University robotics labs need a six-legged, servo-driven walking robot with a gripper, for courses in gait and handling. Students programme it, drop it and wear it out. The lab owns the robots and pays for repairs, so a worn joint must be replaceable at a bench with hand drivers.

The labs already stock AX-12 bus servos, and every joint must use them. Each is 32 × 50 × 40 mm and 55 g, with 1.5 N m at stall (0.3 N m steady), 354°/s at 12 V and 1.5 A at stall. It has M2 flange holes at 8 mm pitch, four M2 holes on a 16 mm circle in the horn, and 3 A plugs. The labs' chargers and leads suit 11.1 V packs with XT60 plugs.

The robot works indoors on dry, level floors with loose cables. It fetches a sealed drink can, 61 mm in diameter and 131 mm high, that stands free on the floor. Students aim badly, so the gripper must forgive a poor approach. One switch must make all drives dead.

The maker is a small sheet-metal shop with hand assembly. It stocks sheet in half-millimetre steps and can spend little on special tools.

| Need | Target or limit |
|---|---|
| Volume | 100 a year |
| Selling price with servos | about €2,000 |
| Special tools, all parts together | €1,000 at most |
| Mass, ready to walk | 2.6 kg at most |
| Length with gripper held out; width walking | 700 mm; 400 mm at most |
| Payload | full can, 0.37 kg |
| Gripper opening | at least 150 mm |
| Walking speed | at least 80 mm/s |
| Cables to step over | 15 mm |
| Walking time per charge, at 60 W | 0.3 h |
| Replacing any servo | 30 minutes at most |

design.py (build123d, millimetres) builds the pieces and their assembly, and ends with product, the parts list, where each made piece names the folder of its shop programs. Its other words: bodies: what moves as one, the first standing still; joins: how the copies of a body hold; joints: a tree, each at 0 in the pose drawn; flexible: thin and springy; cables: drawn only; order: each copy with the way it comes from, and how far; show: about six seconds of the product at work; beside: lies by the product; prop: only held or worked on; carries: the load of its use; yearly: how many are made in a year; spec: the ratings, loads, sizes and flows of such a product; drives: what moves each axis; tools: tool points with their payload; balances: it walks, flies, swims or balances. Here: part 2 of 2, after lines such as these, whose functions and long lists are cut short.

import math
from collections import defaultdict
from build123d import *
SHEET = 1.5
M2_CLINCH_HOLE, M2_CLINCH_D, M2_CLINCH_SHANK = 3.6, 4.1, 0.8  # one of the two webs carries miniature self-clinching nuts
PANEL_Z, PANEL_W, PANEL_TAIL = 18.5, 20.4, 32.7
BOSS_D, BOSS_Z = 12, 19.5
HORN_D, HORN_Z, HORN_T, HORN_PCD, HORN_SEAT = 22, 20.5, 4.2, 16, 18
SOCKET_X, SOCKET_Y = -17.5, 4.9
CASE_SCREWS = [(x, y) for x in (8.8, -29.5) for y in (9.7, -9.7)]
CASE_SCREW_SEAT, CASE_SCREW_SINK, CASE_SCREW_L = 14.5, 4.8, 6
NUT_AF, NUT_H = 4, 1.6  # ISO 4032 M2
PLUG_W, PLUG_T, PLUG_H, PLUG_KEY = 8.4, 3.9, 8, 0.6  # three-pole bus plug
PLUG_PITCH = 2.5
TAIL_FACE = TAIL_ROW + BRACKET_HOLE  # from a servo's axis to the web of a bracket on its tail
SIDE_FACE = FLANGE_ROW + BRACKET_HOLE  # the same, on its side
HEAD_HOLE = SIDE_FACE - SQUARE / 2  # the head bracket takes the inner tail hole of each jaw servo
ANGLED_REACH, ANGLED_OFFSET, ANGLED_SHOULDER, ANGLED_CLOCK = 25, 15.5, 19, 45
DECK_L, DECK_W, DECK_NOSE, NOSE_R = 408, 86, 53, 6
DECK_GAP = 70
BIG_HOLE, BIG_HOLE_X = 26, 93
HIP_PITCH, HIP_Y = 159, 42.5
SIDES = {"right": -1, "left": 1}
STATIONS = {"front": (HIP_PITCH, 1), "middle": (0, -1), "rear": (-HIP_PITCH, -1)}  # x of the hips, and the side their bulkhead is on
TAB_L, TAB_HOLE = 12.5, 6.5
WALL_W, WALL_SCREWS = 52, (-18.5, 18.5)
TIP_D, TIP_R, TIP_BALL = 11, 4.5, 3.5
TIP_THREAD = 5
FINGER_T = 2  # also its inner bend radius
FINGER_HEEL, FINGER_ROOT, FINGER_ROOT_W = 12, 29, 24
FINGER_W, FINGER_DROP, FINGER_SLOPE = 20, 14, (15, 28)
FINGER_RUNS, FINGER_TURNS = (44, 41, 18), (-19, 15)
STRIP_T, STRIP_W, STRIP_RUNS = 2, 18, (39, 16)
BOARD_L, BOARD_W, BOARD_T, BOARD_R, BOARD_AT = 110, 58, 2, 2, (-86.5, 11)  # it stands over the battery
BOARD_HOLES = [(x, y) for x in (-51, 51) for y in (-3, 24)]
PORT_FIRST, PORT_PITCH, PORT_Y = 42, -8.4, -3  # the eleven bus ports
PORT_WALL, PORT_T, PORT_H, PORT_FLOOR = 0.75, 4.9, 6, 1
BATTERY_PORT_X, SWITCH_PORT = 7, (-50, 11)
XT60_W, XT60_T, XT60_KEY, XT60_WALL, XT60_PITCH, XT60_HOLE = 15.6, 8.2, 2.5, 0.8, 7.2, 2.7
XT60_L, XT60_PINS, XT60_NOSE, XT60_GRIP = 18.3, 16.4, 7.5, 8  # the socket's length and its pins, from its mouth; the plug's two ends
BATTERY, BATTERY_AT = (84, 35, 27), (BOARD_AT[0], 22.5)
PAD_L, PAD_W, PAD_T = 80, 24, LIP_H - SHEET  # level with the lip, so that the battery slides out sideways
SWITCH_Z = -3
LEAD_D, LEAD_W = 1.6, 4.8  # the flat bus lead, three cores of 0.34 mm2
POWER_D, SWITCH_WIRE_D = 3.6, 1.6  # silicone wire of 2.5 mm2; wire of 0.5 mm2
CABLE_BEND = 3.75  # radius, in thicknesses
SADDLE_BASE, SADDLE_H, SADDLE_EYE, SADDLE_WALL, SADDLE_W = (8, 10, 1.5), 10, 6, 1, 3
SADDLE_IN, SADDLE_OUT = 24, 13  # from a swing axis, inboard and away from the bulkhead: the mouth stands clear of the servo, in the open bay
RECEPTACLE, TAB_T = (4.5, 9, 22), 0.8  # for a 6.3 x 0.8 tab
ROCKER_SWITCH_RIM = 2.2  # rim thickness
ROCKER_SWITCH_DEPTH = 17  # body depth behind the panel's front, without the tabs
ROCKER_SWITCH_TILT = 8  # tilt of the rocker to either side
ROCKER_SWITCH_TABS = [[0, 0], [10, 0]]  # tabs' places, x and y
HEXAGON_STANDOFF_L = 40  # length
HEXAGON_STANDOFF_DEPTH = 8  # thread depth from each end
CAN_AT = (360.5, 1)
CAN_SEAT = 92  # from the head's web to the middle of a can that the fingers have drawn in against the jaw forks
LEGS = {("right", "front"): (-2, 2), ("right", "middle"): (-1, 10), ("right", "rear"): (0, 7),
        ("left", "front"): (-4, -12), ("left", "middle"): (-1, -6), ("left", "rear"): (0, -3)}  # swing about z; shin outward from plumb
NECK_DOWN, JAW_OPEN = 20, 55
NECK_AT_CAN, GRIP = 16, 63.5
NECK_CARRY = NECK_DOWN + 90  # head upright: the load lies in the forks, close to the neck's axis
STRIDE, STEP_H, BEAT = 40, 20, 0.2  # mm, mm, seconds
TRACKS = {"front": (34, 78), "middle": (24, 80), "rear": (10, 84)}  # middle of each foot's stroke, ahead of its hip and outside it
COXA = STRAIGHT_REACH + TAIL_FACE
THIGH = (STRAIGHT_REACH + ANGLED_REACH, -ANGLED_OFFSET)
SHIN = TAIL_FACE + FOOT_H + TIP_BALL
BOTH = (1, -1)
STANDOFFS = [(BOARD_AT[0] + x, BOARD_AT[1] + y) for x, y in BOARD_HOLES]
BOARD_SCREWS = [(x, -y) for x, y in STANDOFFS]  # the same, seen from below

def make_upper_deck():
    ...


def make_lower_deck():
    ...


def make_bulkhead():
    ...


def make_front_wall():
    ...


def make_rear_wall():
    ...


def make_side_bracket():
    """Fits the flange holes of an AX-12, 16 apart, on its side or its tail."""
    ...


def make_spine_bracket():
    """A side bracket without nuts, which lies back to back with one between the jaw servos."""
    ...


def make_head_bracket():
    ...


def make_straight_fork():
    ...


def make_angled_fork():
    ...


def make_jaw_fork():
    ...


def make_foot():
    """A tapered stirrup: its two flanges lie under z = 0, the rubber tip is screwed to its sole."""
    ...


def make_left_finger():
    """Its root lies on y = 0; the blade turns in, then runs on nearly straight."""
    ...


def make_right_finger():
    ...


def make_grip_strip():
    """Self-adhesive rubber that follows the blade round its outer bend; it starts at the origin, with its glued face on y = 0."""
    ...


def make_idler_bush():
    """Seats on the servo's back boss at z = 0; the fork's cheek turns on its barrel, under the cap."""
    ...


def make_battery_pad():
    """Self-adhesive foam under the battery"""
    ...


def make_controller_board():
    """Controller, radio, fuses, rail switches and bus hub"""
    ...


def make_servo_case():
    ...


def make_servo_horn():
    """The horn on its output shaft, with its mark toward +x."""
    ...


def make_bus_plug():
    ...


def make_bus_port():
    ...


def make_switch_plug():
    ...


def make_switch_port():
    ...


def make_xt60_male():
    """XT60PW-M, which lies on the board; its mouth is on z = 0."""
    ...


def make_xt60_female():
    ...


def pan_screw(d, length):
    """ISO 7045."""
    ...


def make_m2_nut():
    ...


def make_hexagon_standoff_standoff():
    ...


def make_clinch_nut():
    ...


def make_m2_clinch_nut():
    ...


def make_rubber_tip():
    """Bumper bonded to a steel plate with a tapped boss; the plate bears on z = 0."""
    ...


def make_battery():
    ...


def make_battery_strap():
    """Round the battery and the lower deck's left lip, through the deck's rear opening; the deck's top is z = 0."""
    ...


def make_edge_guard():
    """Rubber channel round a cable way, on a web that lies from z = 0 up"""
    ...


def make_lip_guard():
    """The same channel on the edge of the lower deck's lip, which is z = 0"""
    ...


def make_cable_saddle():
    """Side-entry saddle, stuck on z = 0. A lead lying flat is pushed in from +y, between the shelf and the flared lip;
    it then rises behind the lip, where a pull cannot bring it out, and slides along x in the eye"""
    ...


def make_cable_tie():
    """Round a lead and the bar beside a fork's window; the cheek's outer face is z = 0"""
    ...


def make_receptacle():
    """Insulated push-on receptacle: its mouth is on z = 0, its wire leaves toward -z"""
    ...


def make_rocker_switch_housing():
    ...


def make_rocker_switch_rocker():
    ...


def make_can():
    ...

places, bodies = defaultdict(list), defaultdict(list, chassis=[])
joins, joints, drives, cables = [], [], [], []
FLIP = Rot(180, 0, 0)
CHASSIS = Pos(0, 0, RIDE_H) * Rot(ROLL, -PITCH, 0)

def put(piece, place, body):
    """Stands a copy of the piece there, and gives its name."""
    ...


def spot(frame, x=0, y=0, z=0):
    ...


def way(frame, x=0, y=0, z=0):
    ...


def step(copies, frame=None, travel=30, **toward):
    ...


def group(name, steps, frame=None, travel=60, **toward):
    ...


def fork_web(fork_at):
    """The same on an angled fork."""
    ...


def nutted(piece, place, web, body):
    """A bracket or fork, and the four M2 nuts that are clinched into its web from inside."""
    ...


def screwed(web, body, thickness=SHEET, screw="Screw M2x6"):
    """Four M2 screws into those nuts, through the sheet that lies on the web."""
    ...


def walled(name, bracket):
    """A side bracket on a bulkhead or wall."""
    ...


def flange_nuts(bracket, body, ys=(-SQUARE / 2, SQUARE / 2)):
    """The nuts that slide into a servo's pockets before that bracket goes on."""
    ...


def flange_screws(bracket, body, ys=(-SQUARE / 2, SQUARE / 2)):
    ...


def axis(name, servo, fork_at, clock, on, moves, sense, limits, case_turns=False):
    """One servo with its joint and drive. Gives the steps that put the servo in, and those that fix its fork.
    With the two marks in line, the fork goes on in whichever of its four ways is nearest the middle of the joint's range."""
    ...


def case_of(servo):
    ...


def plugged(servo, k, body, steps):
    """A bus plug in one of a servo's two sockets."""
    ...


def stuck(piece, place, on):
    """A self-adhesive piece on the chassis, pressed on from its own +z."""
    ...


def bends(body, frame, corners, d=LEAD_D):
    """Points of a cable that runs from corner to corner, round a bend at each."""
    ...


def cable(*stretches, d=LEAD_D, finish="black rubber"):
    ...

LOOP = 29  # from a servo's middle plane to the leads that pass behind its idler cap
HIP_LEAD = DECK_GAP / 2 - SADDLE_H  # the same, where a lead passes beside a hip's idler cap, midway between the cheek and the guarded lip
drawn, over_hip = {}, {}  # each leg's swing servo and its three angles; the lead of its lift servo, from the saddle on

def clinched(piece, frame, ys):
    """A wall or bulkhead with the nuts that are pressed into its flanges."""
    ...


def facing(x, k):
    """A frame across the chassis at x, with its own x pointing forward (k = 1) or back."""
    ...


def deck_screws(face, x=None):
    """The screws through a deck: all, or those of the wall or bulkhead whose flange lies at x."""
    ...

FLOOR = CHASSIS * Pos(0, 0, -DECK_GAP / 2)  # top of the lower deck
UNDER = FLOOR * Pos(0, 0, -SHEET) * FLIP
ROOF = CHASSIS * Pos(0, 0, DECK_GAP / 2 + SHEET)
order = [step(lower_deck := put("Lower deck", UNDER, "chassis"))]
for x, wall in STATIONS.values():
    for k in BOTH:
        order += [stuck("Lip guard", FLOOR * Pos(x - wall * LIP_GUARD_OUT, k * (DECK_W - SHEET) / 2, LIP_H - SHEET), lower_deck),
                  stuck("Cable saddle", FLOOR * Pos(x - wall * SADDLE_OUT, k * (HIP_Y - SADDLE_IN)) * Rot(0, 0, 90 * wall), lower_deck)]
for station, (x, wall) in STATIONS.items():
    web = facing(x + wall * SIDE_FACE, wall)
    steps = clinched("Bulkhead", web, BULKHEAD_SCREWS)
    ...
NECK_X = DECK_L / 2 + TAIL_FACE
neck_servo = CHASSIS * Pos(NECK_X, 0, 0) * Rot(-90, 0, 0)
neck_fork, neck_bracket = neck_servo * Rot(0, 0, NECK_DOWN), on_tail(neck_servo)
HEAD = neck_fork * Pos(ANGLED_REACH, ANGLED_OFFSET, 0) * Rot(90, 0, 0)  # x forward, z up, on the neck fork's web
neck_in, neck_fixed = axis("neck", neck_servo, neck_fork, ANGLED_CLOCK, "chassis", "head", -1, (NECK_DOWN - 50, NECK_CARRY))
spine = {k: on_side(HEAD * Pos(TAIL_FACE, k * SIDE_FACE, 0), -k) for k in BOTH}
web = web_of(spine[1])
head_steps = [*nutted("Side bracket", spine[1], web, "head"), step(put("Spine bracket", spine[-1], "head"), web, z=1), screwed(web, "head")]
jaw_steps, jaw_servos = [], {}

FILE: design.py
for k, hand in zip(BOTH, ("left", "right")):
    jaw = f"{hand} jaw"
    jaw_servos[k] = servo = HEAD * Pos(TAIL_FACE, k * SIDE_FACE, 0)
    jaw_fork = servo * Rot(0, 0, k * (90 + JAW_OPEN)) * (FLIP if k > 0 else Pos())
    root = servo * Rot(0, 0, k * JAW_OPEN) * Pos(ANGLED_OFFSET, k * ANGLED_REACH, 0)
    hinge = root * Pos(FINGER_RUNS[0] - FINGER_HEEL, -k * FINGER_T, -FINGER_DROP) * Rot(0, 0, k * FINGER_TURNS[0])
    strip_at = hinge * Pos(FINGER_RUNS[1] - STRIP_RUNS[0], k * FINGER_T, 0) * (Pos() if k > 0 else FLIP)
    jaw_in, jaw_fixed = axis(jaw, servo, jaw_fork, ANGLED_CLOCK, "head", jaw, -k, (0, 70))  # from wide open until the tips meet
    head_steps += group(f"{jaw} servo", [*jaw_in, flange_nuts(spine[k], "head"), flange_nuts(HEAD, "head", [k * HEAD_HOLE])], HEAD, 20, y=k)
    head_steps += flange_screws(spine[k], "head")
    finger, strip, web = put(f"{hand.title()} finger", root, jaw), put("Grip strip", strip_at, jaw), fork_web(jaw_fork)
    joins.append([strip, finger, "glue"])
    steps = [*nutted("Jaw fork", jaw_fork, web, jaw), step(finger, web, z=1), screwed(web, jaw, FINGER_T), step(strip, root, 15, y=-k)]
    jaw_steps += [*group(jaw, steps, HEAD, 60, y=k), *jaw_fixed]
web = fork_web(neck_fork)
steps = [*nutted("Angled fork", neck_fork, web, "head"), step(put("Head bracket", HEAD, "head"), web, z=1), screwed(web, "head")]
head_steps += [*group("neck fork", steps, HEAD, 20, x=-1), *flange_screws(HEAD, "head", (-HEAD_HOLE, HEAD_HOLE)), *jaw_steps]
steps = [*clinched("Front wall", facing(DECK_L / 2, -1), WALL_SCREWS), *walled("neck", neck_bracket),
         *group("neck servo", [*neck_in, flange_nuts(neck_bracket, "chassis")], CHASSIS, 20, x=1), *flange_screws(neck_bracket, "chassis"),
         *group("head", head_steps, HEAD, 45, x=1), *neck_fixed, stuck("Cable saddle", neck_servo * Pos(SADDLE_BASE[0] / 2 + 1 - PANEL_TAIL, 0, PANEL_Z), case_of(neck_servo))]
for servo, socket, body in ((neck_servo, -1, "chassis"), (jaw_servos[1], 1, "head"), (jaw_servos[1], -1, "head"), (jaw_servos[-1], 1, "head")):
    plugged(servo, socket, body, steps)
order += [*group("gripper", steps, CHASSIS, 40, x=1), deck_screws(UNDER, DECK_L / 2 - TAB_HOLE)]

# Rear wall with the main switch
SWITCH = CHASSIS * Pos(-DECK_L / 2, 0, SWITCH_Z) * Rot(0, -90, 0)
steps = clinched("Rear wall", facing(-DECK_L / 2, 1), WALL_SCREWS)
switch = [put("Switch housing", SWITCH, "chassis"), put("Switch rocker", SWITCH, "rocker")]
joins.append([switch[0], "Rear wall-1", "snap"])
joints.append({"name": "main switch", "type": "hinge", "on": "chassis", "moves": "rocker", "at": spot(SWITCH, z=ROCKER_SWITCH_RIM / 2), "axis": way(SWITCH, y=1), "range": [0, 2 * ROCKER_SWITCH_TILT], "holds_by": switch})
receptacles = [put("Receptacle", SWITCH * Pos(x, y, -ROCKER_SWITCH_DEPTH - 1), "chassis") for x, y in ROCKER_SWITCH_TABS]
joins += [[receptacle, switch[0], "press"] for receptacle in receptacles]  # their rolled edges spring over the tabs
order += [*group("tail", [*steps, step(switch, SWITCH, z=1), step(receptacles, SWITCH, 12, z=-1)], CHASSIS, 45, x=-1), deck_screws(UNDER, TAB_HOLE - DECK_L / 2)]

# Board and battery in the rear bay, against the weight of the head. The battery goes in last, from the left, and comes out to be charged
BOARD = FLOOR * Pos(*BOARD_AT, HEXAGON_STANDOFF_L)
CHAINS = [("middle", "swings", 1, 0), ("middle", "left", 1, 1), ("front", "left", 1, 2), ("head", "jaws", 1, 3),
          ("middle", "right", -1, 0), ("front", "right", -1, 1), ("front", "swings", -1, 2), ("head", "neck", -1, 3),
          ("rear", "swings", 1, 1), ("rear", "right", -1, 0), ("rear", "left", 1, 0)]  # what each port feeds; side and layer of its lead in the bundle
PORTS = [(PORT_FIRST + i * PORT_PITCH, PORT_Y) for i in range(len(CHAINS))]
board, ports, plugs = put("Controller board", BOARD, "chassis"), [], []
for kind, at in [*[("Bus", at) for at in PORTS], ("Switch", SWITCH_PORT)]:
    ports.append(put(f"{kind} port", BOARD * Pos(*at, BOARD_T), "chassis"))
    plugs.append(put(f"{kind} plug", BOARD * Pos(*at, BOARD_T + PORT_FLOOR + PLUG_H) * FLIP, "chassis"))
INLET = BOARD * Pos(BATTERY_PORT_X, BOARD_W / 2, BOARD_T + XT60_T / 2) * Rot(-90, 0, 0)
ports.append(put("XT60 male", INLET, "chassis"))
battery_plug = put("XT60 female", INLET, "chassis")
battery = put("Battery", FLOOR * Pos(*BATTERY_AT, PAD_T), "chassis")
strap = put("Battery strap", FLOOR * Pos(-BIG_HOLE_X, 0), "chassis")
joins += [[port, board, "solder"] for port in ports]
joins += [[plug, port, "press"] for plug, port in zip([*plugs, battery_plug], ports)]  # held by their spring contacts
joins += [[strap, battery, "tie"], [strap, lower_deck, "tie"]]
order += [stuck("Battery pad", FLOOR * Pos(BATTERY_AT[0], (BIG_HOLE + DECK_W) / 4 - SHEET), lower_deck),
          step([put("Standoff", FLOOR * Pos(x, y), "chassis") for x, y in STANDOFFS], CHASSIS, 70, z=1),
          step([put("Screw M3x6", UNDER * Pos(x, y), "chassis") for x, y in BOARD_SCREWS], CHASSIS, 10, z=-1),
          *group("controller", [step(board), step(ports, CHASSIS, 10, z=1)], CHASSIS, 40, z=1),
          step([put("Screw M3x6", BOARD * Pos(x, y, BOARD_T), "chassis") for x, y in BOARD_HOLES], CHASSIS, 10, z=1),
          step(plugs, CHASSIS, 10, z=1), step(put("Upper deck", ROOF, "chassis"), CHASSIS, z=1), deck_screws(ROOF),
          step(battery, CHASSIS, 45, y=1), {"put": [strap], "in_place": "tied"}, step(battery_plug, INLET, 10, z=1),
          step(put("Can", Pos(*CAN_AT), "chassis"), Pos(), 140, z=1)]

# Supply and signals
#   Battery, 11.1 V, 4 to 8 A walking and 31.5 A with all 21 servos stalled: protected pack -> 2.5 mm2 pair -> XT60 at the board's left edge.
#   Two bus rails, 11.1 V, 15 and 16.5 A at stall: each has a 20 A blade fuse and a MOSFET switch, which the controller opens below 9.9 V.
#   Eleven ports, each with at most two servos, so that no plug or lead carries more than its 3 A; a resettable fuse on each takes a shorted lead.
#   Logic rail, 5 V, 60 mA: its own 0.5 A fuse -> main switch -> regulator -> controller and bus buffers; 3.3 V from it for the radio.
#   The main switch is the stop: opening it takes the supply from the driver of both MOSFETs, and all drives go dead.
#   Commands come by Bluetooth, on the controller's second serial port; nothing moves until the start button beside the battery's plug is pressed.
#   Each servo holds its own motor bridge and position potentiometer; its lead brings ground, supply and data. There are no brakes or fans.
#   Chains: board -> lift -> knee for each leg; board -> swing -> swing for each pair; board -> neck; board -> left jaw -> right jaw.
PLUG_TOP = HEXAGON_STANDOFF_L + BOARD_T + PORT_FLOOR + PLUG_H - DECK_GAP / 2
BUNDLE_Z, LAYER, LANE = PLUG_TOP + CABLE_BEND * LEAD_D, LEAD_D, LEAD_W / 2 + 0.2  # the leads leave the board in two stacks along the middle
SINK_FROM, SINK_TO, SINK = 38, 62, 20  # in the front bay, past the middle hips' leads, the bundle drops to the middle of the chassis
SLACK = 20  # a lift servo's lead comes down in the open bay, and lies loose for that far before its saddle; a full swing draws 8 of it
PAST_BOARD, BIGHT_Z, BIGHT_Y = BOARD_AT[0] - BOARD_L / 2 - 3.5, -5, -2  # the rear ones come down behind the board, and loop under it beside the battery
SOCKETS_Y, BEHIND_WALL = HIP_Y + SOCKET_X, DECK_L / 2 - 10
JAW_X, JAW_OUTER, JAW_INNER = TAIL_FACE + SOCKET_X, SIDE_FACE + SOCKET_Y, SIDE_FACE - SOCKET_Y
for (station, fed, k, layer), (x, y) in zip(CHAINS, PORTS):
    x, y, z, lane, beyond = x + BOARD_AT[0], y + BOARD_AT[1], BUNDLE_Z + layer * LAYER, k * LANE, []
    run = [(x, y, PLUG_TOP), (x, y, z), (x + PORT_PITCH if station == "rear" else x - PORT_PITCH, lane, z)]
    if station in ("front", "head"):
        stagger = layer * LAYER * math.tan(math.atan2(SINK, SINK_TO - SINK_FROM) / 2)  # the layers stay parallel down the slope
        run += [(SINK_FROM + stagger, lane, z), (SINK_TO + stagger, lane, z := z - SINK)]
    if fed == "neck":  # round the right edge of the front wall
        run += [(a, b, z) for a, b in ((BEHIND_WALL, lane), (BEHIND_WALL, -LOOP))] + [(NECK_X + SOCKET_X, b, SOCKET_Y) for b in (-LOOP, -BOSS_Z)]
    elif fed == "jaws":  # round its left edge, through the saddle, and past the neck's horn
        run += [(BEHIND_WALL, lane, z), (BEHIND_WALL, LOOP, 0), (NECK_X - 9, LOOP, 0)]
        beyond = bends("head", HEAD, [(-16, LOOP, 10), (-9, LOOP, 4), (-3, JAW_OUTER, -LOOP), (JAW_X, JAW_OUTER, -LOOP), (JAW_X, JAW_OUTER, -BOSS_Z)])
    elif fed == "swings":  # down between the two servos, and up into the back of one
        hip = STATIONS[station][0]
        run += [(hip + SOCKET_Y, a, b) for a, b in ((0, z), (0, -LOOP), (k * SOCKETS_Y, -LOOP), (k * SOCKETS_Y, -BOSS_Z))]
        cable(bends("chassis", CHASSIS, [(hip - SOCKET_Y, a * SOCKETS_Y, b) for a, b in ((1, -BOSS_Z), (1, -LOOP), (-1, -LOOP), (-1, -BOSS_Z))]))
    else:
        hip, wall = STATIONS[station]
        saddle, down = hip - wall * SADDLE_OUT, hip - wall * (SADDLE_OUT + SLACK)
        if station == "rear":
            run += [(PAST_BOARD, lane, z), (PAST_BOARD, lane := lane + BIGHT_Y, z := BIGHT_Z)]
        run += [(down, lane, z), (down, lane, -HIP_LEAD), (saddle, lane, -HIP_LEAD), (saddle, k * (HIP_Y - SADDLE_IN + SADDLE_W), -HIP_LEAD)]
        beyond = over_hip[fed, station]
    cable(bends("chassis", CHASSIS, run), beyond)
cable(bends("head", HEAD, [(JAW_X, JAW_INNER, -BOSS_Z), (JAW_X, JAW_INNER, -LOOP), (JAW_X, -JAW_INNER, -LOOP), (JAW_X, -JAW_INNER, -BOSS_Z)]))
for k, colour in zip(BOTH, ("red", "black")):  # battery to its plug
    x, y, z = (CHASSIS.inverse() * INLET * Pos(k * XT60_PITCH / 2, 0, XT60_GRIP)).position
    out, pack_x, pack_z = y + CABLE_BEND * POWER_D, x + XT60_PITCH, PAD_T + BATTERY[2] / 3 - DECK_GAP / 2
    run = [(x, y, z), (x, out, z), (pack_x, out, pack_z), (pack_x, BATTERY_AT[1] + BATTERY[1] / 2, pack_z)]
    cable(bends("chassis", CHASSIS, run, POWER_D), d=POWER_D, finish=f"{colour} rubber")
for k, (tab, _) in zip(BOTH, ROCKER_SWITCH_TABS):  # board to main switch and back
    x, y, z = BOARD_AT[0] + SWITCH_PORT[0], BOARD_AT[1] + SWITCH_PORT[1] - k * PLUG_PITCH / 2, BUNDLE_Z + (3.5 - k / 2) * LAYER
    tab_x, tab_z = ROCKER_SWITCH_DEPTH + 1 + RECEPTACLE[2] - DECK_L / 2, SWITCH_Z + tab
    down = tab_x + (CABLE_BEND + (k > 0)) * SWITCH_WIRE_D
    run = [(x, y, PLUG_TOP), (x, y, z), (down, 0, z), (down, 0, tab_z), (tab_x, 0, tab_z)]
    cable(bends("chassis", CHASSIS, run, SWITCH_WIRE_D), d=SWITCH_WIRE_D, finish="red rubber")


# ---------------------------------------------------------------- at work

def foot_at(side_name, station, along, height):
    """A leg's three joint values that put its tip on its straight track, so far along the stroke and above the floor."""
    (servo, swing, drop, bent), side, (ahead, outside) = drawn[side_name, station], SIDES[side_name], TRACKS[station]
    tip = (servo.inverse() * Pos(STATIONS[station][0] + ahead + along, side * (HIP_Y + outside), TIP_R + height)).position
    far, thigh = Vector(math.hypot(tip.X, tip.Y) - COXA, tip.Z), math.hypot(*THIGH)  # from the lift axis
    heading = math.degrees(math.atan2(far.Y, far.X) + math.acos((thigh ** 2 + far.length ** 2 - SHIN ** 2) / (2 * thigh * far.length)))
    shin = far - Vector(thigh, 0).rotate(Axis.Z, heading)
    dropped, lean = math.degrees(math.atan2(THIGH[1], THIGH[0])) - heading, math.degrees(math.atan2(shin.X, -shin.Y))
    values = {"swing": side * (swing - math.degrees(math.atan2(tip.Y, tip.X))), "lift": drop - dropped, "knee": bent - (90 - dropped - lean)}
    return {f"{side_name} {station} {joint}": round(value, 1) for joint, value in values.items()}


def beat(*tripods):
    """One beat of the gait. Each tripod goes to (along, height), or stays where it is; the first is the one with the right middle leg."""
    move = {}
    for side, station in LEGS:
        if goal := tripods[(side == "left") == (station == "middle")]:
            move |= foot_at(side, station, *goal)
    return {"move": move, "seconds": BEAT, "steady": True}


def walk(cycles):
    """Tripod gait. Each tripod first steps in under the body, where no lift or knee needs more than its rated torque;
    its tracks lie so far ahead that the robot stands firm at every beat with a full can."""
    up, middle, front, back = (0, STEP_H), (0, 0), (STRIDE / 2, 0), (-STRIDE / 2, 0)
    cycle = [beat(back, front), beat(up, middle), beat(front, back), beat(middle, up)]
    return [beat(up, None), beat(middle, None), beat(middle, up), *cycles * cycle, beat(middle, middle)]


def jaws(angle):
    return {"left jaw": angle, "right jaw": angle}


if __name__ == "__main__":
    def copies(piece, shape):
        return [place * shape for place in places[piece]]

    assembly = Compound(children=[
        *copies("Lower deck", make_lower_deck()),  # Lower deck
        *copies("Upper deck", make_upper_deck()),  # Upper deck
        *copies("Bulkhead", make_bulkhead()),  # Bulkhead
        *copies("Front wall", make_front_wall()),  # Front wall
        *copies("Rear wall", make_rear_wall()),  # Rear wall
        *copies("Side bracket", make_side_bracket()),  # Side bracket
        *copies("Spine bracket", make_spine_bracket()),  # Spine bracket
        *copies("Head bracket", make_head_bracket()),  # Head bracket
        *copies("Straight fork", make_straight_fork()),  # Straight fork
        *copies("Angled fork", make_angled_fork()),  # Angled fork
        *copies("Jaw fork", make_jaw_fork()),  # Jaw fork
        *copies("Foot", make_foot()),  # Foot
        *copies("Left finger", make_left_finger()),  # Left finger
        *copies("Right finger", make_right_finger()),  # Right finger
        *copies("Grip strip", make_grip_strip()),  # Grip strip
        *copies("Idler bush", make_idler_bush()),  # Idler bush
        *copies("Battery pad", make_battery_pad()),  # Battery pad
        *copies("Controller board", make_controller_board()),  # Controller board
        *copies("Servo case", make_servo_case()),  # Servo case
        *copies("Servo horn", make_servo_horn()),  # Servo horn
        *copies("Case screw", pan_screw(2, CASE_SCREW_L)),  # Case screw
        *copies("Bus plug", make_bus_plug()),  # Bus plug
        *copies("Bus port", make_bus_port()),  # Bus port
        *copies("Switch plug", make_switch_plug()),  # Switch plug
        *copies("Switch port", make_switch_port()),  # Switch port
        *copies("XT60 male", make_xt60_male()),  # XT60 male
        *copies("XT60 female", make_xt60_female()),  # XT60 female
        *copies("Rubber tip", make_rubber_tip()),  # Rubber tip
        *copies("Battery", make_battery()),  # Battery
        *copies("Battery strap", make_battery_strap()),  # Battery strap
        *copies("Edge guard", make_edge_guard()),  # Edge guard
        *copies("Lip guard", make_lip_guard()),  # Lip guard
        *copies("Cable saddle", make_cable_saddle()),  # Cable saddle
        *copies("Cable tie", make_cable_tie()),  # Cable tie
        *copies("Receptacle", make_receptacle()),  # Receptacle
        *copies("Switch housing", make_rocker_switch_housing()),  # Switch housing
        *copies("Switch rocker", make_rocker_switch_rocker()),  # Switch rocker
        *copies("Standoff", make_hexagon_standoff_standoff()),  # Standoff
        *copies("Clinch nut", make_clinch_nut()),  # Clinch nut
        *copies("Clinch nut M2", make_m2_clinch_nut()),  # Clinch nut M2
        *copies("Nut M2", make_m2_nut()),  # Nut M2
        *copies("Screw M2x5", pan_screw(2, 5)),  # Screw M2x5
        *copies("Screw M2x6", pan_screw(2, 6)),  # Screw M2x6
        *copies("Screw M3x5", pan_screw(3, 5)),  # Screw M3x5
        *copies("Screw M3x6", pan_screw(3, 6)),  # Screw M3x6
        *copies("Screw M3x10", pan_screw(3, 10)),  # Screw M3x10
        *copies("Deck screw", pan_screw(3, 6)),  # Deck screw
        *copies("Can", make_can()),  # Can
    ])

ALLOY, BLACK, GREY = "aluminium 5052-H32", "#15161f anodised aluminium", "#8b8a98 anodised aluminium"
SERVO = "Dynamixel AX-12 bus servo, 12 V 1.5 A, 254:1, 1.5 N m"
ROCKER = "rectangular rocker switch 31 x 25, cut-out 28.5 x 22, 1-pole, 16 A"


def made(name, material, finish):
    return {name: {"folder": name.lower().replace(" ", "_"), "material": material, "finish": finish}}


def tapped(d, pitch, x, y, z0, z1):
    return {"male": False, "d": d, "pitch": pitch, "from": [x, y, z0], "to": [x, y, z1]}


product = {
    "name": "AX-12 hexapod with gripper",
    "yearly": 100,
    "pieces": {
        **made("Lower deck", ALLOY, BLACK), **made("Upper deck", ALLOY, BLACK), **made("Bulkhead", ALLOY, BLACK),
        **made("Front wall", ALLOY, BLACK), **made("Rear wall", ALLOY, BLACK),
        **made("Side bracket", ALLOY, GREY), **made("Spine bracket", ALLOY, GREY), **made("Head bracket", ALLOY, GREY), **made("Straight fork", ALLOY, GREY),
        **made("Angled fork", ALLOY, GREY), **made("Jaw fork", ALLOY, GREY), **made("Foot", ALLOY, GREY),
        **made("Left finger", ALLOY, GREY), **made("Right finger", ALLOY, GREY),
        **made("Grip strip", "rubber NR", "#3a3a40 rubber"), **made("Idler bush", "acetal (POM)", "white plastic"),
        **made("Battery pad", "foam", "black foam"), **made("Controller board", "FR4", "black"),
        "Servo case": {"bought": SERVO, "material": "pa6, glass-filled", "finish": "#25282a plastic", "grams": 52,
                       "threads": [tapped(3, 0.5, 0, 0, -BOSS_Z, 9 - BOSS_Z), *[tapped(2, 0.4, x, y, CASE_SCREW_SEAT, CASE_SCREW_SEAT - CASE_SCREW_L - 1) for x, y in CASE_SCREWS]]},
        "Servo horn": {"bought": SERVO, "material": "pa6, glass-filled", "finish": "#25282a plastic", "grams": 2,  # its four M2 threads are steel nuts set in the plastic
                       "threads": [tapped(3, 0.5, 0, 0, HORN_SEAT, HORN_Z - 11),
                                   *[tapped(2, 0.4, a * HORN_PCD / 2, b * HORN_PCD / 2, HORN_Z, HORN_Z - HORN_T) for a, b in ((1, 0), (0, 1), (-1, 0), (0, -1))]]},
        "Case screw": {"bought": f"ISO7045 M2x{CASE_SCREW_L}"},
        "Bus plug": {"bought": "keyed three-pole bus plug, 2.5 mm pitch, 3 A, Molex 5264-03", "material": "pa66", "finish": "dark grey plastic", "grams": 0.4},
        "Bus port": {"bought": "three-pole board socket, 2.5 mm pitch, 3 A, Molex 5267-03A", "material": "pa66", "finish": "white plastic", "grams": 0.4},
        "Switch plug": {"bought": "keyed two-pole plug, 2.5 mm pitch, 3 A, Molex 5264-02", "material": "pa66", "finish": "white plastic", "grams": 0.3},
        "Switch port": {"bought": "two-pole board socket, 2.5 mm pitch, 3 A, Molex 5267-02A", "material": "pa66", "finish": "white plastic", "grams": 0.3},
        **{f"XT60 {half}": {"bought": f"XT60 two-pole power connector, {half}, 35 A, 60 A peak", "material": "pa66", "finish": "yellow plastic", "grams": 4} for half in ("male", "female")},
        "Rubber tip": {"bought": "rubber bumper 11 x 8, bonded to a steel plate with an M3 tapped boss", "material": "rubber", "finish": "black rubber", "grams": 1.5,
                       "threads": [tapped(3, 0.5, 0, 0, 0, -TIP_THREAD)]},
        "Battery": {"bought": "short lithium polymer battery pack 3S 11.1 V 2200 mAh 35 C with its own 40 A protection and balancing board, thermistor and XT60 lead",
                    "material": "lithium polymer", "finish": "black plastic", "grams": 165},
        "Battery strap": {"bought": "hook-and-loop battery strap 16 x 200", "material": "fabric", "finish": "black fabric", "grams": 3, "flexible": True},
        "Edge guard": {"bought": "rubber grommet strip for a 1.5 mm panel, cut to length", "material": "rubber", "finish": "black rubber", "grams": 0.6, "flexible": True},
        "Lip guard": {"bought": "self-adhesive rubber edge strip for a 1.5 mm panel, cut to length", "material": "rubber", "finish": "black rubber", "grams": 0.2, "flexible": True},
        "Cable saddle": {"bought": "self-adhesive side-entry wire saddle, 6 mm eye, 10 high, nylon", "material": "pa66", "finish": "black plastic", "grams": 0.3},
        "Cable tie": {"bought": "cable tie 2.5 x 100, nylon, 80 N", "material": "pa66", "finish": "black plastic", "grams": 0.2, "flexible": True},
        "Receptacle": {"bought": "fully insulated push-on receptacle 6.3 x 0.8, crimped on 0.5 mm2", "material": "pa66", "finish": "red plastic", "grams": 1},
        "Switch housing": {"bought": ROCKER, "material": "pa66", "finish": "black plastic", "grams": 9.4},
        "Switch rocker": {"bought": ROCKER, "material": "pa66", "finish": "black plastic", "grams": 3.1},
        "Standoff": {"bought": "hexagon standoff M3 x 40, female-female, 5.5 across flats, aluminium", "material": "aluminium", "finish": BLACK, "grams": 2.6,
                     "threads": [tapped(3, 0.5, 0, 0, 0, HEXAGON_STANDOFF_DEPTH), tapped(3, 0.5, 0, 0, HEXAGON_STANDOFF_L, HEXAGON_STANDOFF_L - HEXAGON_STANDOFF_DEPTH)]},
        "Clinch nut": {"bought": "CLINCH M3"},
        "Clinch nut M2": {"bought": "miniature self-clinching nut M2, knurled shank for a 3.6 hole", "material": "stainless steel 303", "finish": "stainless steel", "grams": 0.15,
                          "threads": [tapped(2, 0.4, 0, 0, NUT_H, -M2_CLINCH_SHANK)]},
        "Nut M2": {"bought": "ISO4032 M2"},
        **{f"Screw {size}": {"bought": f"ISO7045 {size} with locking patch"} for size in ("M2x5", "M2x6", "M3x5", "M3x6", "M3x10")},
        "Deck screw": {"bought": "ISO7045 M3x6 with locking patch", "finish": "blackened steel"},
        "Can": {"bought": "drink can 355 ml, empty", "material": "aluminium", "finish": "#e6e7ea paint", "grams": 14, "prop": True},
    },
    "bodies": dict(bodies),
    "joins": joins,
    "joints": joints,
    "drives": drives,
    # A full can asks up to 0.6 N m of the neck for the second that it takes to lift it, and 0.2 N m while it is carried at NECK_CARRY.
    "tools": [{"on": "Head bracket-1", "at": spot(HEAD, CAN_SEAT, 0, -FINGER_DROP), "payload_kg": 0.37}],
    "carries": [{"on": ["Grip strip-1", "Grip strip-2"], "newtons": 3.7}],
    "balances": True,
    "beside": ["Can-1"],
    "cables": cables,
    "order": order,
    "show": [{"move": {"neck": NECK_CARRY}, "seconds": 0.7}, *walk(3),
             {"move": {"neck": NECK_AT_CAN}, "seconds": 0.8}, {"move": jaws(GRIP), "seconds": 0.8}, {"move": jaws(GRIP), "seconds": 0.5}, {"move": jaws(0), "seconds": 0.5}],
    "spec": {"grams": 2300, "volts": 11.1, "watts": 60, "run_hours": 0.3},
}
